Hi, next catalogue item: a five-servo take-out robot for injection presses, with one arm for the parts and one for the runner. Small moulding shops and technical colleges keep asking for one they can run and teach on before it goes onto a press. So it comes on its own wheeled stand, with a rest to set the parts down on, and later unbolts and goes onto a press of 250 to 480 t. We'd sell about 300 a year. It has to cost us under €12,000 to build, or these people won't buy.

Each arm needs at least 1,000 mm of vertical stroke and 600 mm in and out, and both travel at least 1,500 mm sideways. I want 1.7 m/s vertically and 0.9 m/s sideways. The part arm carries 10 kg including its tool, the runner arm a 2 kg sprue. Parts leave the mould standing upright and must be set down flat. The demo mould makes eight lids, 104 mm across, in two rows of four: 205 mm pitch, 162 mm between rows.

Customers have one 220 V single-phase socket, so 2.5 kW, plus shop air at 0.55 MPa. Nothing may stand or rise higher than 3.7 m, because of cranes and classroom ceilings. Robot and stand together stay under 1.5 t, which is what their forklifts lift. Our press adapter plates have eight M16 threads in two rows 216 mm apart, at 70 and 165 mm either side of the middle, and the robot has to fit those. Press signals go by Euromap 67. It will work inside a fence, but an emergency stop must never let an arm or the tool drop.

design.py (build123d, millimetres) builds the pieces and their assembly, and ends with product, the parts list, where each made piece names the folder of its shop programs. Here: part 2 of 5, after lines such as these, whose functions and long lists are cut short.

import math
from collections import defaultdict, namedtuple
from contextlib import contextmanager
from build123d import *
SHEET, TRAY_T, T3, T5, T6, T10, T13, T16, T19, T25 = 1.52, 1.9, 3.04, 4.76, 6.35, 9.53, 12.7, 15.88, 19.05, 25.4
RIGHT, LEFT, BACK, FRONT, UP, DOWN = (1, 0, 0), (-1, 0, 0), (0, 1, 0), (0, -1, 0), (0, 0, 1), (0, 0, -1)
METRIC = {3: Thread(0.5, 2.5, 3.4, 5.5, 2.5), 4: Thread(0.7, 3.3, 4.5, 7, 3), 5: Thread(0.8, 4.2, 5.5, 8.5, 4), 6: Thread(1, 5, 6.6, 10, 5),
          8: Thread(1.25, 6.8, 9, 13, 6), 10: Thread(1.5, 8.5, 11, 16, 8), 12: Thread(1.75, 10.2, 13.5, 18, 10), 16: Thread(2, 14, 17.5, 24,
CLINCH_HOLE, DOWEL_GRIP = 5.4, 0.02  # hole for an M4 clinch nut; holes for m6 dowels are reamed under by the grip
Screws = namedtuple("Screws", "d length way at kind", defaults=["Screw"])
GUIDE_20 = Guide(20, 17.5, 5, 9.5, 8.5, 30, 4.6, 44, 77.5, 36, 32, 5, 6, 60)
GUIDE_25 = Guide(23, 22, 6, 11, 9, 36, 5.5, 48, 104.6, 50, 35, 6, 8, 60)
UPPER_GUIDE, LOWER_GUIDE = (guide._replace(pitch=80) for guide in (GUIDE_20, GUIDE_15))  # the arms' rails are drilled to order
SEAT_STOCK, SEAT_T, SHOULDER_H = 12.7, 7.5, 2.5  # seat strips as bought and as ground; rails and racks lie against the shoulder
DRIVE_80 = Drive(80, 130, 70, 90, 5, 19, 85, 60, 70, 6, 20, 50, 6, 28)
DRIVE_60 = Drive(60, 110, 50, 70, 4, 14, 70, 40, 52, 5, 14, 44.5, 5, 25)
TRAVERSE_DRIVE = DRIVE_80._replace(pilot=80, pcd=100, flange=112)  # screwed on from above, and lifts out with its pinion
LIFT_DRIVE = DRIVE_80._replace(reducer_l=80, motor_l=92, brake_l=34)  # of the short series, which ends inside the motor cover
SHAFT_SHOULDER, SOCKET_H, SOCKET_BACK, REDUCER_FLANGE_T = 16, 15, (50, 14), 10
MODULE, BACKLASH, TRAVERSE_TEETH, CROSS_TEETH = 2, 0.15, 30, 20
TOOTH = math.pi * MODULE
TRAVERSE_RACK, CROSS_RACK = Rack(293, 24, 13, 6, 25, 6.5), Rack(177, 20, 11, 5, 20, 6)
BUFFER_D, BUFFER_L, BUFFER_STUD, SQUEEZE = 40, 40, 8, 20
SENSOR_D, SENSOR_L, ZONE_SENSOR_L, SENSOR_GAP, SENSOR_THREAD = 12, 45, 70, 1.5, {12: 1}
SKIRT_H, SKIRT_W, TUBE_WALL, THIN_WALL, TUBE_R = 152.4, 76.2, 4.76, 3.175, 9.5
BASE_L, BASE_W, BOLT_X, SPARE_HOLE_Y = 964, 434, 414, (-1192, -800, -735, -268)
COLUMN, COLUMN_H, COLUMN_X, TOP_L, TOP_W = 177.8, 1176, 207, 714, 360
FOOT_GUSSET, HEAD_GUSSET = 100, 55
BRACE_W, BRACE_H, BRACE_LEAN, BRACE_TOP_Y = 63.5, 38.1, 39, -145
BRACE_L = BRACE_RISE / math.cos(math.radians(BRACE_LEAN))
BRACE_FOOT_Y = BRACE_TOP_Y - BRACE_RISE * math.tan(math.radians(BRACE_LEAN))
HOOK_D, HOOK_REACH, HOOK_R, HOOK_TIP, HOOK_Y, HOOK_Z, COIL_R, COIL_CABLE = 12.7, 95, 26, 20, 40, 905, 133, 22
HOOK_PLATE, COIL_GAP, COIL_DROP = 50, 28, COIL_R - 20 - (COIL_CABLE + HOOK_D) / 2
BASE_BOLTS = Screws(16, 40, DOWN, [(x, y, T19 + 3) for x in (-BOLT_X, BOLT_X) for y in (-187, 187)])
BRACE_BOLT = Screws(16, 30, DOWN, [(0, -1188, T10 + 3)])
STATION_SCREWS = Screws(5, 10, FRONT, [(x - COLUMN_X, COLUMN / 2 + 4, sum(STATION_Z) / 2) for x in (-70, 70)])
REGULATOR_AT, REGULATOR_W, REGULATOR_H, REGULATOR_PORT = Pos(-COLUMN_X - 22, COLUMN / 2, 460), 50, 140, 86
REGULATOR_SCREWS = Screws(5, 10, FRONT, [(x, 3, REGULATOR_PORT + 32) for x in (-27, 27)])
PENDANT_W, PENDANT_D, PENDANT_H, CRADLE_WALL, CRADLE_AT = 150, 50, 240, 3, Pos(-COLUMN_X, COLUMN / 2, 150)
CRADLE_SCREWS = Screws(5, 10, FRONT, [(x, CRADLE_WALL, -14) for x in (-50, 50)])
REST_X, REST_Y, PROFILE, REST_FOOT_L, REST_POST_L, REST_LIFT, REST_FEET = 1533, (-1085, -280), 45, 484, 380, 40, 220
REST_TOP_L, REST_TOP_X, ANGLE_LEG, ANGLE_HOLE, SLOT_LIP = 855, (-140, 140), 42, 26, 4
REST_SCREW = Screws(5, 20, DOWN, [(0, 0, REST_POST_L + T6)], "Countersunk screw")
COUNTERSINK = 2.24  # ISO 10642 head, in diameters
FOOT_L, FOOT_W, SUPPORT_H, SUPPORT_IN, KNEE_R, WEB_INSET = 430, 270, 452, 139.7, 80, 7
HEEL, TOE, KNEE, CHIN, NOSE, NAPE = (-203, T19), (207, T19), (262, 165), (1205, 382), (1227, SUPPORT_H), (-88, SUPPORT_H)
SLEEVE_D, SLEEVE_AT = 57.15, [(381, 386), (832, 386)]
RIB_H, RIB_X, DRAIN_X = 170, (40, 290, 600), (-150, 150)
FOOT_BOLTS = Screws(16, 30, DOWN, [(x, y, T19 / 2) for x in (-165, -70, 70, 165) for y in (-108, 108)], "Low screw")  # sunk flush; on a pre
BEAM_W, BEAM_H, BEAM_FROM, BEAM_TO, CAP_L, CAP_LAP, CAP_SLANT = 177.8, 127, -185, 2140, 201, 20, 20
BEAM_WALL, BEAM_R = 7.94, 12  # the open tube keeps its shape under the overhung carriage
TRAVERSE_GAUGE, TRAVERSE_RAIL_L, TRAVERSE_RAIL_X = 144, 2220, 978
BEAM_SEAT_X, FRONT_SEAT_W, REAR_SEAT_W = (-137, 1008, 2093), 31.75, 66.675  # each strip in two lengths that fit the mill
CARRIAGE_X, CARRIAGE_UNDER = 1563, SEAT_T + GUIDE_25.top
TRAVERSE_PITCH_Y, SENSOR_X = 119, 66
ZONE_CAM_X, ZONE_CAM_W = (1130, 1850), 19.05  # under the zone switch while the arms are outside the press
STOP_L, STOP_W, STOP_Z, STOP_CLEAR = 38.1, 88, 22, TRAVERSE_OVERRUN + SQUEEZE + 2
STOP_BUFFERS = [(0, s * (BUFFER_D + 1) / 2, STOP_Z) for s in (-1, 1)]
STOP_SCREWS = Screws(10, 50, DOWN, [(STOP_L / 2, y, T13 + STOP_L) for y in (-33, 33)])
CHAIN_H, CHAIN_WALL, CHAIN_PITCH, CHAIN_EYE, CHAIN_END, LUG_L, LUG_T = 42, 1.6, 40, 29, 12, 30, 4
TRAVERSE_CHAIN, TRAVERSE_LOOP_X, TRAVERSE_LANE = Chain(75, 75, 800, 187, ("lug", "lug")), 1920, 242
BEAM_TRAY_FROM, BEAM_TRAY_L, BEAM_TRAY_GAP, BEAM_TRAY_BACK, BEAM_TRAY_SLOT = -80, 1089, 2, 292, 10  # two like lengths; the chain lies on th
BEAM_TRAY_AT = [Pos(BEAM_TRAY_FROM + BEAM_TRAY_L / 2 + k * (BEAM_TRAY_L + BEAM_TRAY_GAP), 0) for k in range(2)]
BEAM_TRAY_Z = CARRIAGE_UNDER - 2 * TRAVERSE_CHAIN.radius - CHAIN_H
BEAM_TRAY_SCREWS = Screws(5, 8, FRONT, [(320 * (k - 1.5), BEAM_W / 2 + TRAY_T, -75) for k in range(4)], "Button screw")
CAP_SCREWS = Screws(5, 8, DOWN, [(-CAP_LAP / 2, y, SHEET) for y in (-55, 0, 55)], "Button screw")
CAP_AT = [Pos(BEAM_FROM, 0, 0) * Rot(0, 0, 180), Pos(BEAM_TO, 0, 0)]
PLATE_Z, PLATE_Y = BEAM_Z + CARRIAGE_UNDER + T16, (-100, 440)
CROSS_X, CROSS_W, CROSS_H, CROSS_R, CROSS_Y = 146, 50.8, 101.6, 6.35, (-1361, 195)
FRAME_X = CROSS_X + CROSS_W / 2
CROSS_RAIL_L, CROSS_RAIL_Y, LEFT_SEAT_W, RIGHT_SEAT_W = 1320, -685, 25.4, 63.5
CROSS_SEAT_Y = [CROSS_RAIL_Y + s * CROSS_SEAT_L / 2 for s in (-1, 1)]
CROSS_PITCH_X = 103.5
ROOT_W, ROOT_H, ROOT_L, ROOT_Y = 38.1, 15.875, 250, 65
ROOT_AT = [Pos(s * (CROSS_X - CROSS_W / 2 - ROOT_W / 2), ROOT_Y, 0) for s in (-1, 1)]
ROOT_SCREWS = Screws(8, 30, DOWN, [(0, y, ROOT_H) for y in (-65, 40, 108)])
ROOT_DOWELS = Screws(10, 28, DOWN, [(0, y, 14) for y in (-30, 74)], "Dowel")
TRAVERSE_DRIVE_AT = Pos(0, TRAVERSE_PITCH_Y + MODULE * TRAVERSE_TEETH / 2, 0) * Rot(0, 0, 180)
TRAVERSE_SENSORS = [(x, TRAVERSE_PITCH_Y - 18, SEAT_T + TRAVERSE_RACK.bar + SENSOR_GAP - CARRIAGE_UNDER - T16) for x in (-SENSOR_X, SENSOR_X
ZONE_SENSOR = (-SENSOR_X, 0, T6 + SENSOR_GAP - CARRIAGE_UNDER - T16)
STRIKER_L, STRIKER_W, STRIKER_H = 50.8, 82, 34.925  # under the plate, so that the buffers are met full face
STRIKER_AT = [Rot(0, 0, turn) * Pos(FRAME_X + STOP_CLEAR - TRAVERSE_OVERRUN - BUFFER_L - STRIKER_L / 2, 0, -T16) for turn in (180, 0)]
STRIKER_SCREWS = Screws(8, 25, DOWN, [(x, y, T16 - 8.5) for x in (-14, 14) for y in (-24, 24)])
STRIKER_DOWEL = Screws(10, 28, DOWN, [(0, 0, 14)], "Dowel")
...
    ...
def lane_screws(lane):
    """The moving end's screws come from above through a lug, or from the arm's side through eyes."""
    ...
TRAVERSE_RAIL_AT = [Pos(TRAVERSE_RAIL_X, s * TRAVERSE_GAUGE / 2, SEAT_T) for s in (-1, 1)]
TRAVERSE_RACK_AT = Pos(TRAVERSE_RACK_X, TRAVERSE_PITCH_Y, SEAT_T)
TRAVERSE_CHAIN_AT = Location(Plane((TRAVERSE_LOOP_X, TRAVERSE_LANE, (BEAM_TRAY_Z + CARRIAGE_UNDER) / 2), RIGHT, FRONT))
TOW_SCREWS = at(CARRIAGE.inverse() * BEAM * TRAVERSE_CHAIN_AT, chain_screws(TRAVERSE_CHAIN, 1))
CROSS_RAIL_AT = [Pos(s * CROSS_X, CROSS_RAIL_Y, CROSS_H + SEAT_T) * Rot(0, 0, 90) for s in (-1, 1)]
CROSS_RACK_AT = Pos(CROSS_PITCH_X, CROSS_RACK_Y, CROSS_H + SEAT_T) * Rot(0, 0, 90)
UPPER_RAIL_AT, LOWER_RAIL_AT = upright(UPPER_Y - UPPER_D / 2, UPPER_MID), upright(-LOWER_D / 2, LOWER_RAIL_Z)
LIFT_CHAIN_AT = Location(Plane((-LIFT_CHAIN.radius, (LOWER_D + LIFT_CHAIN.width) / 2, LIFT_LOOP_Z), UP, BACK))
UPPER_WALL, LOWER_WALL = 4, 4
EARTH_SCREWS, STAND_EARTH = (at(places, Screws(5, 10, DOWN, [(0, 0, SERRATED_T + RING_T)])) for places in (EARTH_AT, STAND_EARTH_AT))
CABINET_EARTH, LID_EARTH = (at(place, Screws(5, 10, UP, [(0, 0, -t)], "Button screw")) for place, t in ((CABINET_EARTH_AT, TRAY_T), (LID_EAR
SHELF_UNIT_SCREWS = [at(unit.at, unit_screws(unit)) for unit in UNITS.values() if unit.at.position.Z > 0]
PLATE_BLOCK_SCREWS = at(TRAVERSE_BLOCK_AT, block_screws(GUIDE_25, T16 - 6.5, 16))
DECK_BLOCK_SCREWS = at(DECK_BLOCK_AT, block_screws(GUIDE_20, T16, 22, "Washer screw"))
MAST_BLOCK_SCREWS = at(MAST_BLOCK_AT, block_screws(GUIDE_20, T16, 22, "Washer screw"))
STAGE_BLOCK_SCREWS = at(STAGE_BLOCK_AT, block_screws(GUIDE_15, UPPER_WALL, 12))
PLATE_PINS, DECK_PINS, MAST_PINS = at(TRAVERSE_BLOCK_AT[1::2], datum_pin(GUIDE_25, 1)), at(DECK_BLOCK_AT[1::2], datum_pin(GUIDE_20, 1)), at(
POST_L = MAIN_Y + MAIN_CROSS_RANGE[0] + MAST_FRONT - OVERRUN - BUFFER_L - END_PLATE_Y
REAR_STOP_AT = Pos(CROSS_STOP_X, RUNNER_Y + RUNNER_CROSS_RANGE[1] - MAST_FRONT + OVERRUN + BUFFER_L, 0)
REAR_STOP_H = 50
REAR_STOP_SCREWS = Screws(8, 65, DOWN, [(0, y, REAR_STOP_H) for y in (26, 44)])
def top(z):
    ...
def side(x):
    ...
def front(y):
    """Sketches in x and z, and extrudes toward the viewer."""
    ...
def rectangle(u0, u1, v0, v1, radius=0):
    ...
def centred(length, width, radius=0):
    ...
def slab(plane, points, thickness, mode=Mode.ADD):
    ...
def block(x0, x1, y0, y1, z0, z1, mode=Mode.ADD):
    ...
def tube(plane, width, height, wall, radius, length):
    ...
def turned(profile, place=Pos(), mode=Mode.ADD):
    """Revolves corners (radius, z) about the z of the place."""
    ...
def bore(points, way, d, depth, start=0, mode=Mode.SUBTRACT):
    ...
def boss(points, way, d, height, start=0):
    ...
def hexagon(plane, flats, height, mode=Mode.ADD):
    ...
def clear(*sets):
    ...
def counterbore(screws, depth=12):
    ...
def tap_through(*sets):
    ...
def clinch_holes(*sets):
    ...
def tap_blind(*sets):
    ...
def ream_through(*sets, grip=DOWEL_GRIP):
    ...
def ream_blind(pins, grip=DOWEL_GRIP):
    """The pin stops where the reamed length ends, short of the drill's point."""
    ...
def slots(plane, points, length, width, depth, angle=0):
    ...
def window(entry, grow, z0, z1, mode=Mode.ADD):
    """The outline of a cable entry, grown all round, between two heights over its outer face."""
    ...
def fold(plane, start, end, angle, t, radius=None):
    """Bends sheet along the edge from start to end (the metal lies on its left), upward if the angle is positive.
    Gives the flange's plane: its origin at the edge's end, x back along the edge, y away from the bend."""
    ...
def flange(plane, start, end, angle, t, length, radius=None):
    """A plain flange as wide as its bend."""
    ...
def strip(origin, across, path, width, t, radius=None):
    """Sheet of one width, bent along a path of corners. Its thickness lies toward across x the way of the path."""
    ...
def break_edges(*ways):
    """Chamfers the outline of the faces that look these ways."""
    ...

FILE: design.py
def make_stand_base():
    with BuildPart() as base:
        slab(top(0), centred(BASE_L, BASE_W, 5), T19)
        break_edges(UP)
        clear(BASE_BOLTS)
        bore([(x, 0, 0) for x in (-COLUMN_X, COLUMN_X)], UP, 30, T19)  # vents of the columns
        bore([(x, y, 0) for x, y in LOCK_PARK], UP, LOCK_PARK_HOLE, T19)
    return base.part


def make_column():
    with BuildPart() as column:
        tube(top(0), COLUMN, COLUMN, TUBE_WALL, TUBE_R, COLUMN_H)
        for screws in (STATION_SCREWS, STAND_EARTH, at(REGULATOR_AT, REGULATOR_SCREWS), at(CRADLE_AT, CRADLE_SCREWS)):
            tap_through(at(Pos(COLUMN_X, 0, -T19), screws))
    return column.part


def make_stand_top():
    with BuildPart() as plate:
        slab(top(-T25), centred(TOP_L, TOP_W, 5), T25)
        break_edges(UP, DOWN)
        tap_through(FOOT_BOLTS)
    return plate.part


def make_gusset(leg):
    with BuildPart() as gusset:
        slab(front(T10 / 2), [(0, 0), (leg, 0), (leg, 8), (8, leg), (0, leg)], T10)
    return gusset.part


def make_foot_gusset():
    return make_gusset(FOOT_GUSSET)


def make_head_gusset():
    return make_gusset(HEAD_GUSSET)


def make_brace():
    length, slope = BRACE_L, BRACE_H * math.tan(math.radians(BRACE_LEAN))
    with BuildPart() as brace:
        tube(top(-BRACE_H), BRACE_H, BRACE_W, THIN_WALL, CROSS_R, length + 2 * BRACE_H)
        slab(front(BRACE_W), [(-BRACE_H, -slope), (BRACE_H, slope), (BRACE_H, length + slope), (-BRACE_H, length - slope)], 2 * BRACE_W, Mode.INTERSECT)
        bore([(BRACE_H / 2, 0, 80)], LEFT, 5.5, 6)  # vent
    return brace.part


def make_brace_foot():
    with BuildPart() as foot:
        slab(top(0), rectangle(-39, 39, BRACE_FOOT_Y - 122, BRACE_FOOT_Y + 36, 5), T10)
        clear(BRACE_BOLT)
    return foot.part


def make_hook_plate():
    with BuildPart() as plate:
        slab(top(0), centred(HOOK_PLATE, HOOK_PLATE, 5), T5)
    return plate.part


def make_cable_hook():
    with BuildPart() as hook:
        with BuildLine(Plane.XZ):
            FilletPolyline((0, 0), (-HOOK_REACH - HOOK_R, 0), (-HOOK_REACH - HOOK_R, HOOK_R + HOOK_TIP), radius=HOOK_R)
        with BuildSketch(Plane.YZ):
            Circle(HOOK_D / 2)
        sweep()
    return hook.part


def slotted_profile(plane, length):
    """45 x 45 with a T-slot of size 10 in each face."""
    h = PROFILE / 2
    face = [(-h, h, 3), (-5, h), (-5, h - SLOT_LIP), (-10, h - SLOT_LIP), (-10, h - 8.5), (-6, h - 13), (6, h - 13), (10, h - 8.5), (10, h - SLOT_LIP), (5, h - SLOT_LIP), (5, h)]
    slab(plane, [(c * u + s * v, c * v - s * u, *r) for c, s in ((1, 0), (0, 1), (-1, 0), (0, -1)) for u, v, *r in face], length)


def make_rest_foot():
    with BuildPart() as foot:
        slotted_profile(side(-REST_FOOT_L / 2), REST_FOOT_L)
        bore([(x, 0, -PROFILE / 2) for x in (-REST_FEET, REST_FEET)], UP, 8, PROFILE)
        for s in (-1, 1):
            turned([(0, 0), (3.5, 0), (3.5, 10), (0, 12.1)], facing((s * REST_FOOT_L / 2, 0, 0), (-s, 0, 0)), Mode.SUBTRACT)  # for the end cap's peg
    return foot.part


def make_rest_post():
    with BuildPart() as post:
        slotted_profile(top(0), REST_POST_L)
        tap_blind(REST_SCREW)
    return post.part


def make_rest_top():  # it takes both rows, and lies below the frames of the open lids
    with BuildPart() as shelf:
        slab(top(REST_POST_L), rectangle(*REST_TOP_X, -REST_TOP_L / 2, REST_TOP_L / 2, 8), T6)
        break_edges(UP, DOWN)
        with Locations(*[(0, y - sum(REST_Y) / 2, REST_POST_L + T6) for y in REST_Y]):
            CounterSinkHole(METRIC[REST_SCREW.d].clear / 2, COUNTERSINK * REST_SCREW.d / 2, counter_sink_angle=90)
    return shelf.part


# ---------------------------------------------------------------- support and traverse beam
def make_support_foot():
    with BuildPart() as foot:
        slab(top(0), centred(FOOT_L, FOOT_W, 6), T19)
        break_edges(UP)
        counterbore(FOOT_BOLTS)
        bore([(0, 0, 0)], UP, 100, T19)  # vent and hand hole
        bore([(x, 0, 0) for x in DRAIN_X], UP, METRIC[6].clear, T19)  # drains
    return foot.part


def make_support_side():
    with BuildPart() as plate:
        slab(front(T6 / 2), [HEEL, TOE, (*KNEE, KNEE_R), (*CHIN, 6), NOSE, NAPE], T6)
        break_edges(FRONT, BACK)
        bore([(x, T6, z) for x, z in SLEEVE_AT], FRONT, SLEEVE_D + 0.25, 2 * T6)
    return plate.part


def support_web(points, trim, radius=None):
    """A plate between the sides that follows their edge a weld's land inside it."""
    path = [Vector(x, 0, z) for x, z in points]
    ways = [(b - a).normalized() for a, b in zip(path, path[1:])]
    inward = [Vector(FRONT).cross(way) for way in ways]
    path = [p + (a + b) * (WEB_INSET / (1 + a.dot(b))) for p, a, b in zip(path, inward[:1] + inward, inward + inward[-1:])]
    path[0], path[-1] = path[0] + ways[0] * trim[0], path[-1] - ways[-1] * trim[1]
    strip((0, SUPPORT_IN / 2, 0), FRONT, path, SUPPORT_IN, T5, radius)


def make_support_back():
    with BuildPart() as web:
        support_web([NAPE, HEEL], (0, 4))
    return web.part


def make_support_belly():
    with BuildPart() as web:
        support_web([TOE, KNEE, CHIN], (0, 6), KNEE_R + WEB_INSET)
    return web.part


def make_support_nose():
    with BuildPart() as web:
        support_web([CHIN, NOSE], (11, 4))
    return web.part


def make_support_rib():
    with BuildPart() as rib:
        slab(side(-T5 / 2), rectangle(-SUPPORT_IN / 2, SUPPORT_IN / 2, -RIB_H, 0, 3), T5)
        bore([(-T5, 0, -RIB_H / 2)], RIGHT, 70, 2 * T5)
    return rib.part


def make_lifting_sleeve():
    with BuildPart() as sleeve:
        turned(rectangle(SLEEVE_D / 2 - THIN_WALL, SLEEVE_D / 2, -SUPPORT_IN / 2 - T6, SUPPORT_IN / 2 + T6))
    return sleeve.part


def make_traverse_beam():
    with BuildPart() as beam:
        tube(side(BEAM_FROM).shift_origin((BEAM_FROM, 0, -BEAM_H / 2)), BEAM_W, BEAM_H, BEAM_WALL, BEAM_R, BEAM_TO - BEAM_FROM)
        tap_through(at(CAP_AT, CAP_SCREWS), at(BEAM_TRAY_AT, BEAM_TRAY_SCREWS))
        bore([(CARRIAGE_X + CARRIAGE_LOCK_AT.position.X, -BEAM_W / 2, CARRIAGE_UNDER - LOCK_DROP)], BACK, LOCK_HOLE, 2 * BEAM_WALL)
    return beam.part


def front_seat(x0, x1):
    with BuildPart() as seat:
        block(x0, x1, -(TRAVERSE_GAUGE + FRONT_SEAT_W) / 2, (FRONT_SEAT_W - TRAVERSE_GAUGE) / 2, 0, SEAT_T)
        block(x0, x1, (GUIDE_25.w - TRAVERSE_GAUGE) / 2, (FRONT_SEAT_W - TRAVERSE_GAUGE) / 2, 0, SEAT_T + SHOULDER_H)
        tap_through(at(TRAVERSE_RAIL_AT[0], rail_screws(GUIDE_25, TRAVERSE_RAIL_L)))
    return seat.part


def rear_seat(x0, x1):  # carries the rack too
    edge = (TRAVERSE_GAUGE - FRONT_SEAT_W) / 2
    with BuildPart() as seat:
        block(x0, x1, edge, edge + REAR_SEAT_W, 0, SEAT_T)
        block(x0, x1, (TRAVERSE_GAUGE + GUIDE_25.w) / 2, TRAVERSE_PITCH_Y + MODULE - TRAVERSE_RACK.bar, 0, SEAT_T + SHOULDER_H)
        tap_through(at(TRAVERSE_RAIL_AT[1], rail_screws(GUIDE_25, TRAVERSE_RAIL_L)), at(TRAVERSE_RACK_AT, rack_screws(TRAVERSE_RACK)))
    return seat.part


def make_front_seat():
    return front_seat(*BEAM_SEAT_X[:2])


def make_outer_front_seat():
    return front_seat(*BEAM_SEAT_X[1:])


def make_rear_seat():
    return rear_seat(*BEAM_SEAT_X[:2])


def make_outer_rear_seat():
    return rear_seat(*BEAM_SEAT_X[1:])


def buffer_stud(point, way):
    return Screws(BUFFER_STUD, 10, way, [point])


def make_stop_pad():
    with BuildPart() as pad:
        block(0, STOP_L, -STOP_W / 2, STOP_W / 2, 0, T13)
        tap_through(STOP_SCREWS)
    return pad.part


def make_traverse_stop():
    with BuildPart() as stop:
        block(0, STOP_L, -STOP_W / 2, STOP_W / 2, T13, T13 + STOP_L)
        clear(STOP_SCREWS)
        tap_blind(*[buffer_stud(point, RIGHT) for point in STOP_BUFFERS])
    return stop.part


def make_zone_cam():
    with BuildPart() as cam:
        block(*ZONE_CAM_X, -ZONE_CAM_W / 2, ZONE_CAM_W / 2, 0, T6)
    return cam.part


def make_beam_cap():
    half, slant = BEAM_W / 2 + 0.3 - SHEET, math.radians(CAP_SLANT)
    tip, drop = CAP_L - 2 * SHEET, BEAM_H - SHEET
    length, rake = tip + CAP_LAP, drop * math.tan(slant)
    with BuildPart() as cap:
        slab(top(0), rectangle(-CAP_LAP, tip, -half, half), SHEET)
        flange(top(0), (tip, 1 - half), (tip, half - 1), -90 - CAP_SLANT, SHEET, (drop - 1) / math.cos(slant))
        slab(fold(top(0), (-CAP_LAP, -half), (tip - 1, -half), -90, SHEET), [(0, 0), (length - 1, 0), (length - 1, drop), (rake - 2, drop, 10), (0, 6)], SHEET)
        slab(fold(top(0), (tip - 1, half), (-CAP_LAP, half), -90, SHEET), [(0, 0), (length - 1, 0), (length - 1, 6), (length + 1 - rake, drop, 10), (0, drop)], SHEET)
        clear(CAP_SCREWS)
    return cap.part


def make_beam_tray():
    half, y0, y1, floor = BEAM_TRAY_L / 2, BEAM_W / 2 + 2 * TRAY_T, BEAM_TRAY_BACK - 2 * TRAY_T, top(BEAM_TRAY_Z - TRAY_T)
    with BuildPart() as tray:
        slab(floor, rectangle(-half, half, y0, y1), TRAY_T)
        flange(floor, (-half, y0), (half, y0), 90, TRAY_T, 85)
        flange(floor, (half, y1), (-half, y1), 90, TRAY_T, 50)
        slots(front(BEAM_W / 2), [(x, z) for x, _, z in BEAM_TRAY_SCREWS.at], BEAM_TRAY_SLOT, METRIC[BEAM_TRAY_SCREWS.d].clear, 2 * TRAY_T)
        clear(at(BEAM_TRAY_AT[1].inverse() * TRAVERSE_CHAIN_AT, chain_screws(TRAVERSE_CHAIN, 0)))
    return tray.part


def keyway_depth(drive):
    """From the axis to the floor of a hub's DIN 6885 keyway."""
    return drive.shaft_d / 2 + drive.key / 2 - 0.2


def keyway(drive, length):
    block(0, keyway_depth(drive), -drive.key / 2, drive.key / 2, -length, length, Mode.SUBTRACT)


def pinion_blank(drive, teeth):
    """Corners (radius, z) of the turned blank; the teeth start at z = 0 and the hub ends on the shaft's shoulder."""
    r, tip, hub, length = drive.shaft_d / 2, MODULE * (teeth + 2) / 2, drive.shaft_d - 1, drive.shaft_l + 0.5 - SHAFT_SHOULDER
    return [(r + 0.5, 0), (tip - 0.8, 0), (tip, 0.8), (tip, length - 11), (hub, length - 11), (hub, length - 0.5), (hub - 0.5, length), (r + 0.5, length), (r, length - 0.5), (r, 0.5)]


def make_pinion(drive, teeth):
    pitch, pressure = MODULE * teeth / 2, math.radians(20)
    base, root, tip = pitch * math.cos(pressure), pitch - 1.25 * MODULE, pitch + MODULE + 0.2

    def flank(k, hand, radius):
        roll = math.acos(base / max(radius, base))
        angle = 2 * math.pi * k / teeth + hand * ((TOOTH / 2 - BACKLASH) / (2 * pitch) + math.tan(pressure) - pressure - math.tan(roll) + roll)
        return radius * math.cos(angle), radius * math.sin(angle)

    with BuildPart() as pinion:
        turned(pinion_blank(drive, teeth))
        with BuildSketch(mode=Mode.PRIVATE) as gap:
            with BuildLine():
                for k, hand in ((0, 1), (1, -1)):
                    ThreePointArc(*[flank(k, hand, radius) for radius in (base, (base + pitch) / 2, pitch)])
                    ThreePointArc(*[flank(k, hand, radius) for radius in (pitch, (pitch + tip) / 2, tip)])
                Polyline(flank(0, 1, base), flank(0, 1, root), flank(1, -1, root), flank(1, -1, base))
                RadiusArc(flank(1, -1, tip), flank(0, 1, tip), tip)
            make_face()
        with BuildSketch():
            with PolarLocations(0, teeth):
                add(gap.sketch)
        extrude(amount=drive.shaft_l, dir=UP, mode=Mode.SUBTRACT)
        keyway(drive, drive.shaft_l)
    return pinion.part


def make_traverse_pinion():
    return make_pinion(DRIVE_80, TRAVERSE_TEETH)


def make_cross_pinion():
    return make_pinion(DRIVE_60, CROSS_TEETH)


# ---------------------------------------------------------------- traverse carriage and crosswise frame
def reducer_seat(drive, place, plate):
    bore([place.position], heading(place, DOWN), drive.pilot, plate)
    (tap_through if drive.flange else clear)(at(place, reducer_screws(drive, plate)))


def make_carriage_plate():
    with BuildPart() as plate:
        slab(top(-T16), rectangle(-FRAME_X, FRAME_X, *PLATE_Y, 4), T16)
        reducer_seat(TRAVERSE_DRIVE, TRAVERSE_DRIVE_AT, T16)
        counterbore(PLATE_BLOCK_SCREWS)
        counterbore(at(STRIKER_AT, STRIKER_SCREWS))
        tap_through(at(ROOT_AT, ROOT_SCREWS), at(REAR_STOP_AT, REAR_STOP_SCREWS), CABINET_SCREWS, TOW_SCREWS, EARTH_SCREWS)
        tap_through(*[at(unit.at, unit_screws(unit)) for unit in UNITS.values() if unit.at.position.Z == 0])
        tap_blind(at(CARRIAGE_LOCK_AT, LOCK_SCREWS))
        ream_through(at(ROOT_AT, ROOT_DOWELS), at(STRIKER_AT, STRIKER_DOWEL), PLATE_PINS)
        bore([*TRAVERSE_SENSORS, ZONE_SENSOR], UP, SENSOR_D, ZONE_SENSOR_L)
        bore([(*SUPPLY_HOLE, 0)], DOWN, ENTRIES["Supply"].w, T16)
    return plate.part


def make_lock_plate():
    """Its back lies on the edge of the carriage plate or of an arm deck."""
    end = -LOCK_DROP - 15
    with BuildPart() as plate:
        slab(front(0), [(-35, 15, 4), (-35, 0), (-15, end, 6), (15, end, 6), (35, 0), (35, 15, 4)], T5)
        clear(LOCK_SCREWS)
        bore([(0, -T5, -LOCK_DROP)], BACK, LOCK_HOLE, T5)
    return plate.part


def make_striker():
    with BuildPart() as striker:
        slab(top(-STRIKER_H), centred(STRIKER_L, STRIKER_W), STRIKER_H)
        tap_blind(STRIKER_SCREWS)
        ream_blind(STRIKER_DOWEL, grip=0)
    return striker.part


def cross_tube():
    tube(front(CROSS_Y[1]).shift_origin((0, CROSS_Y[1], CROSS_H / 2)), CROSS_W, CROSS_H, TUBE_WALL, CROSS_R, CROSS_Y[1] - CROSS_Y[0])


def make_left_tube():
    with BuildPart() as beam:
        cross_tube()
        tap_through(at(Pos(CROSS_X, 0, 0), TRAY_SCREWS), at(Pos(CROSS_X, 0, 0), SHELF_SCREWS))
    return beam.part


def make_right_tube():
    with BuildPart() as beam:
        cross_tube()
        bore([(CROSS_W / 2, y, ARM_Z - LOCK_DROP) for y in (MAIN_Y + LOCK_Y, RUNNER_Y - LOCK_Y)], LEFT, LOCK_HOLE, 2 * TUBE_WALL)
    return beam.part


def make_left_seat():
    with BuildPart() as seat:
        block(-CROSS_X - LEFT_SEAT_W / 2, LEFT_SEAT_W / 2 - CROSS_X, *CROSS_SEAT_Y, CROSS_H, CROSS_H + SEAT_T)
        block(GUIDE_20.w / 2 - CROSS_X, LEFT_SEAT_W / 2 - CROSS_X, *CROSS_SEAT_Y, CROSS_H, CROSS_H + SEAT_T + SHOULDER_H)
        tap_through(at(CROSS_RAIL_AT[0], rail_screws(GUIDE_20, CROSS_RAIL_L)))
    return seat.part


def make_right_seat():  # carries the rack too
    edge = CROSS_X + LEFT_SEAT_W / 2
    with BuildPart() as seat:
        block(edge - RIGHT_SEAT_W, edge, *CROSS_SEAT_Y, CROSS_H, CROSS_H + SEAT_T)
        block(CROSS_PITCH_X - MODULE + CROSS_RACK.bar, CROSS_X - GUIDE_20.w / 2, *CROSS_SEAT_Y, CROSS_H, CROSS_H + SEAT_T + SHOULDER_H)
        tap_through(at(CROSS_RAIL_AT[1], rail_screws(GUIDE_20, CROSS_RAIL_L)), at(CROSS_RACK_AT, rack_screws(CROSS_RACK)))
    return seat.part


def make_root_bar():
    with BuildPart() as bar:
        slab(top(0), centred(ROOT_W, ROOT_L), ROOT_H)
        clear(ROOT_SCREWS)
        bore(ROOT_DOWELS.at, DOWN, ROOT_DOWELS.d, ROOT_H, -ROOT_H)
    return bar.part


def make_tube_flange():
    with BuildPart() as plate:
        slab(front(CROSS_Y[0]), rectangle(-CROSS_W / 2, CROSS_W / 2, 0, CROSS_H, CROSS_R), T10)
        tap_through(END_SCREWS)
    return plate.part


def make_end_plate():
    with BuildPart() as plate:
        slab(front(END_PLATE_Y), rectangle(-FRAME_X - 1, FRAME_X + 1, -1, CROSS_H + 1, 4), T10)
        clear(at([Pos(-CROSS_X, 0, 0), Pos(CROSS_X, 0, 0)], END_SCREWS))
    return plate.part


def make_buffer_post():
    with BuildPart() as post:
        boss([(0, 0, 0)], UP, POST_D, POST_L)
        tap_blind(buffer_stud((0, 0, POST_L), DOWN))
    return post.part


def make_rear_stop():
    with BuildPart() as stop:
        block(-POST_D / 2, POST_D / 2, 0, 60, 0, REAR_STOP_H)
        clear(REAR_STOP_SCREWS)
        tap_blind(buffer_stud((0, 0, CROSS_STOP_Z), BACK))
    return stop.part


def make_chain_tray():
    (y0, y1), x0, x1, floor = TRAY_Y, TRAY_X + 2 * TRAY_T, -FRAME_X - 2 * TRAY_T, top(TRAY_Z - TRAY_T)
    wall, end = TRAY_WALL - TRAY_Z - TRAY_T, CROSS_Y[1]
    with BuildPart() as tray:
        slab(floor, [(x0, y0), (x1, y0), (x1, end), (x1 - 5, end, 2), (x1 - 5, y1), (x0, y1)], TRAY_T)
        slab(fold(floor, (x0, y1), (x0, y0), 90, TRAY_T), [(0, 0), (y1 - y0, 0), (y1 - y0, wall), (60, wall, 5), (0, 8)], TRAY_T)
        flange(floor, (x1, y0), (x1, end), 90, TRAY_T, 36)
        clear(TRAY_SCREWS, BOX_SCREWS, *[at(lane_at(lane), chain_screws(lane.chain, 0)) for lane in (MAIN_LANE, RUNNER_LANE)])
    return tray.part


def make_valve_hood():
    x0, x1 = BOX_X[0] + TRAY_T, BOX_X[1] - TRAY_T
    with BuildPart() as hood:
        strip((x1, 0, 0), LEFT, [(0, y, z) for y, z in BOX_OUTLINE], x1 - x0, SHEET)
        slab(front(BOX_OUTLINE[0][0] + 5), rectangle(*MOUTH_X, -10, MOUTH_TOP, MOUTH_R), 10, Mode.SUBTRACT)
    return hood.part


def make_outer_box_side():
    with BuildPart() as wall:
        slab(side(BOX_X[0]), [(y, z, 2 * SHEET) for y, z in BOX_OUTLINE], TRAY_T)
        clinch_holes(BOX_SCREWS)
    return wall.part


def make_inner_box_side():  # its rear corner is open, so that the box comes off over the cables
    (y0, _), *roof, (y1, _), _ = BOX_OUTLINE
    entry = ENTRIES["Board"]
    y2, z2 = entry.plane.origin.Y - entry.w / 2, WIRE_Z + entry.h / 2
    with BuildPart() as wall:
        slab(side(BOX_X[1] - TRAY_T), [(y, z, 2 * SHEET) for y, z in [(y0, CROSS_H), *roof, (y1, z2), (y2, z2), (y2, CROSS_H)]], TRAY_T)
    return wall.part


def make_valve_shelf():
    (y0, y1), x1, plane = SHELF_Y, -FRAME_X - 2 * T3, top(SHELF_Z - T3)
    with BuildPart() as shelf:
        slab(plane, [(SHELF_X, y0, 4), (x1, y0), (x1, y1), (SHELF_X, y1, 4)], T3)
        flange(plane, (x1, y0), (x1, y1), 90, T3, 30)
        clear(SHELF_SCREWS)
        tap_through(at(BOARD_AT, BOARD_SCREWS))
        clinch_holes(*SHELF_UNIT_SCREWS)
    return shelf.part


def make_cabinet():
    t, (y0, y1) = TRAY_T, CABINET_Y
    half, depth, lip, wall = FRAME_X - 2 * t, y1 - y0 - 4 * t, CABINET_LIP - t, front(y0 + t)
    with BuildPart() as cabinet:
        slab(wall, rectangle(0, half, 0, CABINET_H), t)
        cheek = fold(wall, (half, 0), (half, CABINET_H), -90, t)
        foot = CABINET_H - 2 * t
        slab(cheek, [(0, 0), (CABINET_H, 0), (CABINET_H, 116), (foot - 3, 116), (foot - 3, 120), (foot, 120), (foot, depth - 22), (foot - 3, depth - 22), (foot - 3, depth), (0, depth)], t)
        flange(cheek, (foot, 120), (foot, depth - 22), -90, t, lip)
        flange(cheek, (foot - 3, depth), (0, depth), -90, t, lip)
        mirror(about=Plane.YZ)
        clear(CABINET_SCREWS, CABINET_EARTH)
        clinch_holes(LID_SCREWS)
        for name in ("Drive", "Board", "Loom"):
            window(ENTRIES[name], 0, -t, 0, Mode.SUBTRACT)
        slots(side(FRAME_X), [(y0 + 115, 60 + 14 * k) for k in range(14)], 130, 5, 5)  # vents
    return cabinet.part


def make_cabinet_lid():
    y0, y1, z = CABINET_Y[0] - SHEET - 0.5, CABINET_Y[1] + SHEET, CABINET_H + 2 * SHEET
    with BuildPart() as lid:
        strip((FRAME_X, 0, 0), LEFT, [(0, y0, z - 20), (0, y0, z), (0, y1, z), (0, y1, 1)], 2 * FRAME_X, SHEET)
        clear(LID_SCREWS, LID_EARTH)
        slots(front(y1), [(x, 235 + 14 * k) for x in (-68, 68) for k in range(6)], 110, 5, 5)
    return lid.part


# ---------------------------------------------------------------- arms
def make_arm_deck():
    (x0, x1), (y0, y1), r = ARM_DECK_X, ARM_DECK_Y, 6
    notch, near, far = CHEEK_X + T13 + 1, CHEEK_TONGUE[0] - r - 6, CHEEK_TONGUE[1] + r + 6
    opening = [(85, y1, 2), (85, far, 2), (notch, far, r), (notch, near, r), (88, near, 2), (88, MAST_FRONT, r), (-90, MAST_FRONT, r), (-90, y1, 2)]
    with BuildPart() as deck:
        slab(top(0), [(x0, y1, 2), (x0, y0, r), (x1, y0, 2), (x1, y1, 2), *opening], T16)
        reducer_seat(DRIVE_60, CROSS_DRIVE_AT, T16)
        clear(DECK_BLOCK_SCREWS, CHEEK_FOOT_SCREWS, at(SADDLE_STOP_AT, SADDLE_STOP_SCREWS))
        tap_through(BRACKET_SCREWS, at(STAY_AT, STAY_FOOT_SCREWS))
        bore([CROSS_SENSOR], UP, SENSOR_D, SENSOR_L)
        tap_blind(MAST_SCREWS, *COVER_SCREWS, at(SADDLE_LOCK_AT, LOCK_SCREWS))
        ream_through(DECK_PINS)
        ream_blind(MAST_DOWELS)
    return deck.part

def make_mast():
    (z0, z1), x0, x1 = MAST_Z, LOOP_X - LOOP_CLAMP_W / 2, CHEEK_X + 15
    with BuildPart() as mast:
        slab(front(MAST_Y), [(-32, z0, 6), (44, z0, 6), (44, T16, 6), (x1, T16), (x1, z1, 3), (-32, z1, 6), (x0, 90, 6), (x0, -20, 6)], T16)
        clear(MAST_SCREWS, MAST_BLOCK_SCREWS, CHEEK_FRONT_SCREWS, MAST_CLAMP_SCREWS)
        bore([LIFT_SENSOR], FRONT, SENSOR_D, SENSOR_L)
        ream_through(MAST_PINS)
        for dowels, angle in ((MAST_DOWELS, 0), (CHEEK_DOWELS, 90)):
            ream_through(singly(dowels)[0], grip=0)
            slots(front(MAST_Y), [(x, z) for x, _, z in dowels.at[1:]], DOWEL_SLOT, dowels.d, T16, angle)
    return mast.part


def make_motor_plate():
    (y0, y1), (z0, z1) = CHEEK_TONGUE, [lug.position.Z + s * STOP_LUG[2] / 2 for lug, s in zip(LUG_AT, (-1, 1))]
    tongue, horn = [(y0, T16, 6), (y0, z0, 4), (y1, z0, 4), (y1, T16, 6)], [(CHEEK_BACK, 170, 6), (y1, z1, 4), (y0, z1, 4), (y0, MAST_Z[1], 6)]
    with BuildPart() as plate:
        slab(side(CHEEK_X), [(MAST_Y, T16), *tongue, (CHEEK_BACK, T16), *horn, (MAST_Y, MAST_Z[1])], T13)
        reducer_seat(LIFT_DRIVE, LIFT_DRIVE_AT, T13)
        bore(BACK_IDLERS, RIGHT, BACK_IDLER.bearing.bore, T13)
        clear(at(LUG_AT, LUG_SCREWS))
        tap_blind(CHEEK_FRONT_SCREWS, CHEEK_FOOT_SCREWS)
        ream_through(at(LUG_AT, LUG_DOWEL))
        ream_blind(CHEEK_DOWELS)
    return plate.part


def make_stop_lug():  # the dowel takes the buffer's 6 kN, and each screw 2.1 kN of its moment
    with BuildPart() as lug:
        Box(*STOP_LUG, align=(Align.MAX, Align.CENTER, Align.CENTER))
        tap_blind(LUG_SCREWS)
        ream_blind(LUG_DOWEL, grip=0)
    return lug.part


def make_saddle_stop():
    with BuildPart() as stop:
        Box(*SADDLE_STOP, align=(Align.CENTER, Align.MAX, Align.MIN))
        tap_blind(SADDLE_STOP_SCREWS, buffer_stud(SADDLE_BUFFER, FRONT))
        bore([GAP_SENSOR], FRONT, SENSOR_D, SENSOR_L)
    return stop.part


def stage_profile(plane, width, depth, wall, length):
    """Hollow extrusion with a rib behind the rail, a screw boss in each corner and two grooves in each flank."""
    w, d, c = width / 2, depth / 2, 2 * PORT_IN - 1
    outer = [(w, -d, 2), (w, -12), (w - 1, -11), (w - 1, -9), (w, -8), (w, 8), (w - 1, 9), (w - 1, 11), (w, 12), (w, d, 2)]
    inner = [(8, 2 * wall - d, 1), (11, wall - d, 1), (w - c, wall - d, 1), (w - c, c - d, 3), (w - wall, c - d, 1), (w - wall, d - c, 1), (w - c, d - c, 3), (w - c, d - wall, 1)]
    for half, mode in ((outer, Mode.ADD), (inner, Mode.SUBTRACT)):
        slab(plane, half + [(-u, *rest) for u, *rest in reversed(half)], length, mode)


def stage_ends(screws):
    """The screws at the top of the upper stage, and their like at the bottom."""
    (z0, z1), (a, b, c) = UPPER_Z, screws.way
    return screws._replace(at=[(x, y, z1 + z) for x, y, z in screws.at]), screws._replace(way=(a, b, -c), at=[(x, y, z0 - z) for x, y, z in screws.at])


def make_upper_stage():
    z0, z1 = UPPER_Z
    with BuildPart() as stage:
        stage_profile(Plane((0, UPPER_Y, z0)), UPPER_W, UPPER_D, UPPER_WALL, z1 - z0)
        tap_through(at(UPPER_RAIL_AT, rail_screws(UPPER_GUIDE, ARM_RAIL_L)))
        counterbore(STAGE_BLOCK_SCREWS, UPPER_D)  # the screws pass through the front wall
        tap_blind(*stage_ends(STAGE_CAP_SCREWS))
    return stage.part


def make_lower_stage():
    z0, z1 = LOWER_Z
    with BuildPart() as stage:
        stage_profile(top(z0), LOWER_W, LOWER_D, LOWER_WALL, z1 - z0)
        tap_blind(DRIVER_SCREWS, opposite(DRIVER_SCREWS))  # in both flanks, so that the piece serves both arms
        tap_through(DUCT_SCREWS, opposite(DUCT_SCREWS))
        tap_through(at(LOWER_RAIL_AT, rail_screws(LOWER_GUIDE, ARM_RAIL_L)), at(LIFT_CHAIN_AT, chain_screws(LIFT_CHAIN, 1)))
        bore([(0, LOWER_D / 2, z) for z in TUBE_HOLE_Z], FRONT, TUBE_HOLE, 10)
        tap_blind(at(Pos(0, 0, z0), HEAD_SCREWS))
    return stage.part


def make_stage_cap():
    with BuildPart() as cap:
        slab(top(0), rectangle(HANGER_X - 10, BELT_X + ANCHOR_W / 2, BELT_Y - 1, UPPER_Y + UPPER_D / 2 + 2, 4), T13)
        clear(STAGE_CAP_SCREWS, ANCHOR_SCREWS, HANGER_SCREWS)
        bore(JACK_SCREWS.at, DOWN, JACK_SCREWS.d, T13, -T13)
        tap_through(buffer_stud(LIFT_BUFFER, UP))
    return cap.part


def make_belt_anchor():
    with BuildPart() as anchor:
        block(BELT_X - ANCHOR_W / 2, BELT_X + ANCHOR_W / 2, BELT_Y, BELT_Y + ANCHOR_D, -CLAMP_L, -TAKE_UP)
        clear(CLAMP_SCREWS)
        tap_blind(ANCHOR_SCREWS._replace(length=ANCHOR_SCREWS.length + TAKE_UP))
    return anchor.part


def make_belt_clamp():
    face = front(BELT_Y - BELT_T)
    with BuildPart() as clamp:
        slab(face, rectangle(BELT_X - ANCHOR_W / 2, BELT_X + ANCHOR_W / 2, -CLAMP_L, -TAKE_UP, 2), T10)
        slots(face, [(BELT_X, -BELT_PITCH * k) for k in range(2, CLAMP_L // BELT_PITCH + 1)], BELT_W + 3.5, 5.4, BELT_TOOTH + 0.2)  # for the belt's teeth
        tap_through(CLAMP_SCREWS)
    return clamp.part


def make_idler_hanger():
    """It reaches over the idler, so that its screws pull in the belt's plane."""
    x0, under = HANGER_X - T13, -TAKE_UP - HANGER_TOP
    with BuildPart() as hanger:
        slab(front(UPPER_Y + HANGER_W / 2), [(x0, -TAKE_UP), (x0, -HANGER_L), (HANGER_X, -HANGER_L), (HANGER_X, under, 7.5), (HANGER_TIP, under), (HANGER_TIP, -TAKE_UP)], HANGER_W)
        tap_through(HANGER_SCREWS)
        bore([(HANGER_X, UPPER_Y, -LOOP_END)], LEFT, LOOP_IDLER.bearing.bore, T13)
    return hanger.part


def idler_profile(idler):
    r, seat, z0, z1 = idler.rim, (idler.bearing.d - BEARING_GRIP) / 2, idler.start, idler.end
    return [(seat + 0.5, z0), (r - 0.5, z0), (r, z0 + 0.5), (r, z1 - 0.5), (r - 0.5, z1), (seat - 2, z1), (seat - 2.5, z1 - 0.5), (seat - 2.5, idler.pin), (seat, idler.pin), (seat, z0 + 1)]


def idler_roller(idler):
    face = idler.pin - idler.bearing.w
    turned(idler_profile(idler))
    turned(rectangle(idler.bearing.bore, idler.bearing.groove / 2, face - CLIP_GROOVE_W, face), mode=Mode.SUBTRACT)


def make_back_idler():
    with BuildPart() as roller:
        idler_roller(BACK_IDLER)
    return roller.part


def make_loop_idler():
    with BuildPart() as roller:
        idler_roller(LOOP_IDLER)
        turned(rectangle(LOOP_R, 2 * LOOP_R, *LOOP_GROOVE), mode=Mode.SUBTRACT)
    return roller.part


def post_profile(idler):
    """The screw clamps the bearing's inner ring on the neck; the wide foot takes the belt's moment."""
    d, h = idler.bearing.bore, idler.pin - idler.bearing.w
    r, neck, foot = d / 2 + 0.1, 0.75 * d, 1.05 * d
    return [(r, h), (neck - 0.3, h), (neck, h - 0.3), (neck, h - 2), (foot, h - 2.5), (foot, 0), (r, 0)]


def make_back_post():
    with BuildPart() as post:
        turned(post_profile(BACK_IDLER))
    return post.part


def make_loop_post():
    with BuildPart() as post:
        turned(post_profile(LOOP_IDLER))
    return post.part


def make_loop_clamp():  # nine of the belt's teeth lie in its grooves, and its rims close metal on metal
    with BuildPart() as clamp:
        slab(front(0), centred(LOOP_CLAMP_W, LOOP_CLAMP_L, 2), T10)
        slab(front(0), centred(LOOP_CHANNEL, LOOP_CLAMP_L), LOOP_T, Mode.SUBTRACT)
        slots(front(-LOOP_T), [(0, LOOP_PITCH * k) for k in range(-4, 5)], LOOP_W + 3.5, 3.3, LOOP_TOOTH + 0.2)
        bore([(x, 0, z) for x, z in LOOP_CLAMP_HOLES], FRONT, MAST_CLAMP_SCREWS.d, T10)
    return clamp.part


def make_loop_anchor():
    y = UPPER_Y - LOOP_BACK
    with BuildPart() as anchor:
        slab(front(y).shift_origin((LOOP_X, y, MAST_CLAMP_Z)), centred(LOOP_CLAMP_W, LOOP_CLAMP_L, 2), y - MAST_Y)
        clear(MAST_CLAMP_SCREWS)
    return anchor.part


def make_stage_driver():  # ties the lower stage to the doubling belt
    with BuildPart() as driver:
        slab(top(STAGE_CLAMP_Z - DRIVER_L / 2), rectangle(LOOP_X - LOOP_CLAMP_W / 2, -LOWER_W / 2, UPPER_Y + LOOP_BACK, STAGE_CLAMP_SCREWS.at[0][1]), DRIVER_L)
        clear(STAGE_CLAMP_SCREWS, DRIVER_SCREWS)
    return driver.part


def make_motor_cover():
    (x0, x1), (y0, y1), roof = COVER_X, ARM_DECK_Y, top(COVER_TOP - SHEET)
    x1, y0, y1, drop = x1 - 2 * SHEET, y0 + SHEET, y1 - SHEET, COVER_TOP - 2 * SHEET - 1
    w = x1 - 1 - x0
    panel = [(0, 0), (w, 0), (w, 4), (w + COVER_SKIRT, 4, 3), (w + COVER_SKIRT, drop, 3), (-3.5, drop), (-3.5, 4), (0, 4)]
    with BuildPart() as cover:
        slab(roof, rectangle(x0, x1, y0, y1), SHEET)
        flange(roof, (x1, y0 + 1), (x1, y1 - 1), -90, SHEET, drop)
        slab(fold(roof, (x0, y0), (x1 - 1, y0), -90, SHEET), panel, SHEET)
        slab(fold(roof, (x1 - 1, y1), (x0, y1), -90, SHEET), [(w - u, *rest) for u, *rest in panel], SHEET)
        clear(*COVER_SCREWS, *[at(stay, STAY_SCREW) for stay in STAY_AT])
    return cover.part


def make_cover_stay():
    with BuildPart() as stay:
        strip((STAY_W / 2, 0, 0), LEFT, [(0, STAY_FOOT, T16), (0, 0, T16), (0, 0, STAY_SCREW_Z + STAY_W / 2)], STAY_W, T5)
        clear(STAY_FOOT_SCREWS)
        tap_through(STAY_SCREW)
    return stay.part


def bracket_plate(hand, left):
    """Stands on the deck and holds the upright chain. left: its corners from the top down to the foot. Gives the plate's plane."""
    (f0, f1), z0, plane = BRACKET_FOOT_X, T16 + 2 * T5, front(hand * (LOWER_D - T5) / 2 + T5 / 2)
    slab(plane, [(f0, z0), (f1, z0), (f1, 60), (f1 - 20, 100), (f1 - 20, BRACKET_TOP, 4), *left, (f0, LOOM_Z - CHAIN_H, 5)], T5)
    flange(plane, (f0, z0), (f1, z0), 90 * hand, T5, 32)
    clear(BRACKET_SCREWS)
    bore([(x, LOWER_D, z) for x, _, z in at(LIFT_CHAIN_AT, chain_screws(LIFT_CHAIN, 0)).at], FRONT, 5, 2 * LOWER_D)
    return plane


def make_main_bracket():
    """Its flange tows the crosswise chain by the side."""
    x0, z0, z1 = MAIN_LANE.x - ARM_X - MAIN_LANE.chain.width / 2 + T5, LOOM_Z - CHAIN_H, LOOM_Z + CHAIN_H
    tow = at(Pos(-ARM_X, -MAIN_Y, -ARM_Z), lane_screws(MAIN_LANE))
    with BuildPart() as bracket:
        plane = bracket_plate(1, [(x0 + 5, BRACKET_TOP, 4), (x0 + 5, z1), (x0, z1), (x0, z0)])
        flange(plane, (x0, z1), (x0, z0), 90, T5, plane.origin.Y - tow.at[0][1] + 6)
        slab(plane, rectangle(x0 + 9, x0 + 53, LOOM_Z - 22, LOOM_Z + 22, 4), T5, Mode.SUBTRACT)  # cable way
        bore([spot(SADDLE_STOP_AT, GAP_SENSOR)], FRONT, 14, 2 * SENSOR_L)  # for the gap switch's lead
        tap_through(tow)
    return bracket.part


def make_runner_bracket():
    """It bridges the other arm's lane; the crosswise chain hangs under its tongue."""
    x0, x1 = (RUNNER_LANE.x - ARM_X + s * RUNNER_LANE.chain.width / 2 for s in (-1, 1))
    (leg, arch), root = BRACKET_ARCH, LOOM_Z + CHAIN_H / 2 + 2 * T5
    tow = at(Pos(-ARM_X, -RUNNER_Y, -ARM_Z), lane_screws(RUNNER_LANE))
    with BuildPart() as bracket:
        plane = bracket_plate(-1, [(BRACKET_EDGE, BRACKET_TOP, 4), (BRACKET_EDGE, root), (x1, root), (x1, arch, 5), (leg, arch, 5), (leg, LOOM_Z, 5)])
        tongue, neck = fold(plane, (BRACKET_EDGE, root), (x1, root), 90, T5), x1 - BRACKET_EDGE
        tip = tongue.origin.Y - tow.at[0][1] + CHAIN_END
        slab(tongue, [(0, 0), (neck, 0), (neck, tip - 2 * LUG_L, 5), (x1 - x0, tip - 2 * CHAIN_END, 4), (x1 - x0, tip, 4), (0, tip, 4)], T5)
        clear(tow)
    return bracket.part


def duct_tube(z0, z1):
    tube(Plane((DUCT_X, 0, z0)), DUCT, DUCT, DUCT_WALL, DUCT_WALL, z1 - z0)
    clear(DUCT_SCREWS)
    bore(DUCT_SCREWS.at, RIGHT, 9, DUCT)  # the screws pass through the outer wall


def make_tube_duct():
    with BuildPart() as duct:
        duct_tube(*DUCT_Z)
        bore([(DUCT_X, 0, z) for z in (TUBE_HOLE_Z[1], DUCT_AIR_Z)], BACK, TUBE_HOLE, DUCT)
        bore([(DUCT_X, 0, DUCT_LEAD_Z)], FRONT, LEAD_HOLE, DUCT)
        bore([(DUCT_X, 0, z) for z in (DUCT_PLUG_LEAD_Z, WRIST_SOCKET_AT.position.Z)], RIGHT, LEAD_HOLE, DUCT)
    return duct.part


def make_runner_duct():
    with BuildPart() as duct:
        duct_tube(*RUNNER_DUCT_Z)
        bore([(DUCT_X, 0, TUBE_HOLE_Z[1])], FRONT, TUBE_HOLE, DUCT)
    return duct.part


# ---------------------------------------------------------------- wrist, tool and gripper mount
def make_head_plate():
    with BuildPart() as plate:
        slab(top(-T13), rectangle(-HEAD_W / 2, HEAD_W / 2, *HEAD_Y, 4), T13)
        counterbore(HEAD_SCREWS)
        clear(WRIST_SCREWS)
    return plate.part


def make_wrist_cheek():
    y0, y1, nose, z = HEAD_Y[0] + 3, HEAD_Y[1] - 3, PIVOT_Y - 17, PIVOT_Z - 17
    with BuildPart() as cheek:
        slab(side(WRIST_IN), [(y0, -T13), (y0, HANG_Z - 90, 30), (nose, CYLINDER_Z[0], 20), (nose, z, 16), (y1, z, 6), (y1, -T13)], T10)
        bore([(WRIST_IN, PIVOT_Y, PIVOT_Z), (WRIST_IN, 0, HANG_Z)], RIGHT, PIN_D, T10)
        clear(BRIDGE_SCREWS)
        tap_through(opposite(at(list(DAMPER_AT.values()), DAMPER_SCREWS)))
        tap_blind(WRIST_SCREWS)
    return cheek.part


def make_damper_block():
    thickness, width, length = DAMPER_BLOCK
    with BuildPart() as holder:
        slab(top(DAMPER_SEAT), centred(thickness, width), length)
        bore([(0, 0, DAMPER_SEAT)], UP, DAMPER_D, length)
        clear(DAMPER_SCREWS)
    return holder.part


def make_wrist_bridge():
    y0 = HEAD_Y[0] + 4
    with BuildPart() as bridge:
        block(0, WRIST_IN, y0, y0 + BRIDGE_D, -T13 - BRIDGE_H, -T13)
        tap_blind(BRIDGE_SCREWS)
        mirror(about=Plane.YZ)
    return bridge.part


def make_cylinder_hanger():  # carries the cylinder on the upper pin
    z, half = CYLINDER_Z[1], EAR_X + T16
    with BuildPart() as hanger:
        slab(top(z), centred(2 * half, CYLINDER, 6), 2 * (HANG_Z - z))
        bore([(-half, 0, HANG_Z)], RIGHT, BUSH_D, 2 * half)
        clear(CYLINDER_SCREWS)
        bore(CYLINDER_SCREWS.at, UP, 14.5, T13)
    return hanger.part


def make_flip_ear():
    y, z, foot, toe = PIVOT_Y + CRANK, PIVOT_Z + CRANK, TOOL_Z + T13, FLIP_Y[0] + 2
    with BuildPart() as ear:
        slab(side(-T16 / 2), [(toe, foot), (y + 22, foot), (y + 14, z + 14, 13), (y - 8, z + 14, 13), (toe, PIVOT_Z, 8)], T16)
        bore([(-T16, PIVOT_Y, PIVOT_Z)], RIGHT, BUSH_D, 2 * T16)
        bore([(-T16, y, z)], RIGHT, CRANK_PIN.d - DOWEL_GRIP, 2 * T16)
        tap_blind(EAR_SCREWS)
    return ear.part


def make_flip_plate():
    """Its left edge and the tongue in front meet the shock absorbers."""
    (y0, y1), x0, x1, tip = FLIP_Y, DAMPER_X - 10, FLIP_L / 2, PIVOT_Y - DAMPER_ARM - 10
    with BuildPart() as plate:
        slab(top(TOOL_Z), [(x0, tip, 6), (x0 + 22, tip, 6), (x0 + 34, y0, 8), (x1, y0, 6), (x1, y1, 6), (x0, y1, 6)], T13)
        counterbore(at([Pos(s * (EAR_X + T16 / 2), 0, 0) for s in (-1, 1)], EAR_SCREWS))
        bore(TOOL_SCREWS.at, UP, TOOL_SCREWS.d, 2 * BAR_H)
        bore(TOOL_DOWELS.at, DOWN, TOOL_DOWELS.d - DOWEL_GRIP, T13, -T13)
    return plate.part


def wrist_pin_profile():
    r, groove = (PIN_D - PIN_PLAY) / 2, WRIST_IN + T10 + 0.15
    half = [(r, groove), (4.5, groove), (4.5, groove + 1.15), (r, groove + 1.15), (r, groove + 3.5), (r - 0.8, groove + 4.3), (0, groove + 4.3)]  # DIN 6799 grooves
    return [(u, -z) for u, z in reversed(half)] + half


def make_wrist_pin():
    with BuildPart() as pin:
        turned(wrist_pin_profile())
    return pin.part


def tool_profile(plane, length):
    """Flat tooling profile with a T-slot in each edge."""
    w, h = BAR_W / 2, BAR_H / 2
    half = [(w, -h, 1), (w, -2.6), (w - 1.8, -2.6), (w - 1.8, -5), (w - 5.5, -5), (w - 5.5, 5), (w - 1.8, 5), (w - 1.8, 2.6), (w, 2.6), (w, h, 1)]
    slab(plane, half + [(-u, -v, *r) for u, v, *r in half], length)


def make_tool_cross_bar():
    with BuildPart() as bar:
        tool_profile(Plane((-CROSS_BAR_L / 2, 0, TOOL_Z - BAR_H / 2), BACK, RIGHT), CROSS_BAR_L)
        clear(TOOL_SCREWS, at([Pos(-CUP_X, 0, 0), Pos(CUP_X, 0, 0)], BAR_SCREWS))
        bore(TOOL_DOWELS.at, DOWN, TOOL_DOWELS.d + 0.1, 2 * BAR_H)
    return bar.part


def make_tool_long_bar():
    with BuildPart() as bar:
        tool_profile(Plane((0, LONG_BAR_L / 2, TOOL_Z - 1.5 * BAR_H), RIGHT, FRONT), LONG_BAR_L)
        tap_through(BAR_SCREWS)
        bore([(0, y, TOOL_Z) for y in CUP_Y], DOWN, 8.5, 2 * BAR_H)
    return bar.part


def make_gripper_mount():
    with BuildPart() as mount:
        tube(Plane((-HEAD_W / 2, sum(HEAD_Y) / 2, -T13 - ADAPTER_H / 2), BACK, RIGHT), ADAPTER_W, ADAPTER_H, T6, 1, HEAD_W)
        tap_through(WRIST_SCREWS, GRIPPER_SCREWS)
    return mount.part


# ---------------------------------------------------------------- bought parts
def make_screw(d, length):
    head, lead = METRIC[d].head / 2, min(0.12 * d, 0.6)
    with BuildPart() as screw:
        turned([(0, -length), (d / 2 - lead, -length), (d / 2, lead - length), (d / 2, 0), (head, 0), (head, 0.9 * d), (0.9 * head, d), (0, d)])
        hexagon(top(0.45 * d), METRIC[d].key, d, Mode.SUBTRACT)
    return screw.part


def make_low_screw(d, length):
    head, height, key = METRIC[d].head / 2, 9, 12
    with BuildPart() as screw:
        turned([(0, -length), (d / 2 - 1, -length), (d / 2, 1 - length), (d / 2, 0), (head, 0), (head, height - 1), (head - 1, height), (0, height)])
        hexagon(top(3.5), key, height, Mode.SUBTRACT)
    return screw.part


def make_button_screw(d, length):
    with BuildPart() as screw:
        turned([(0, -length), (0.38 * d, -length), (d / 2, 0.12 * d - length), (d / 2, 0), (0.95 * d, 0), (0.95 * d, 0.08 * d), (0.75 * d, 0.36 * d), (0.4 * d, 0.55 * d), (0, 0.55 * d)])
        hexagon(top(0.2 * d), {4: 2.5, 5: 3}[d], d, Mode.SUBTRACT)
    return screw.part
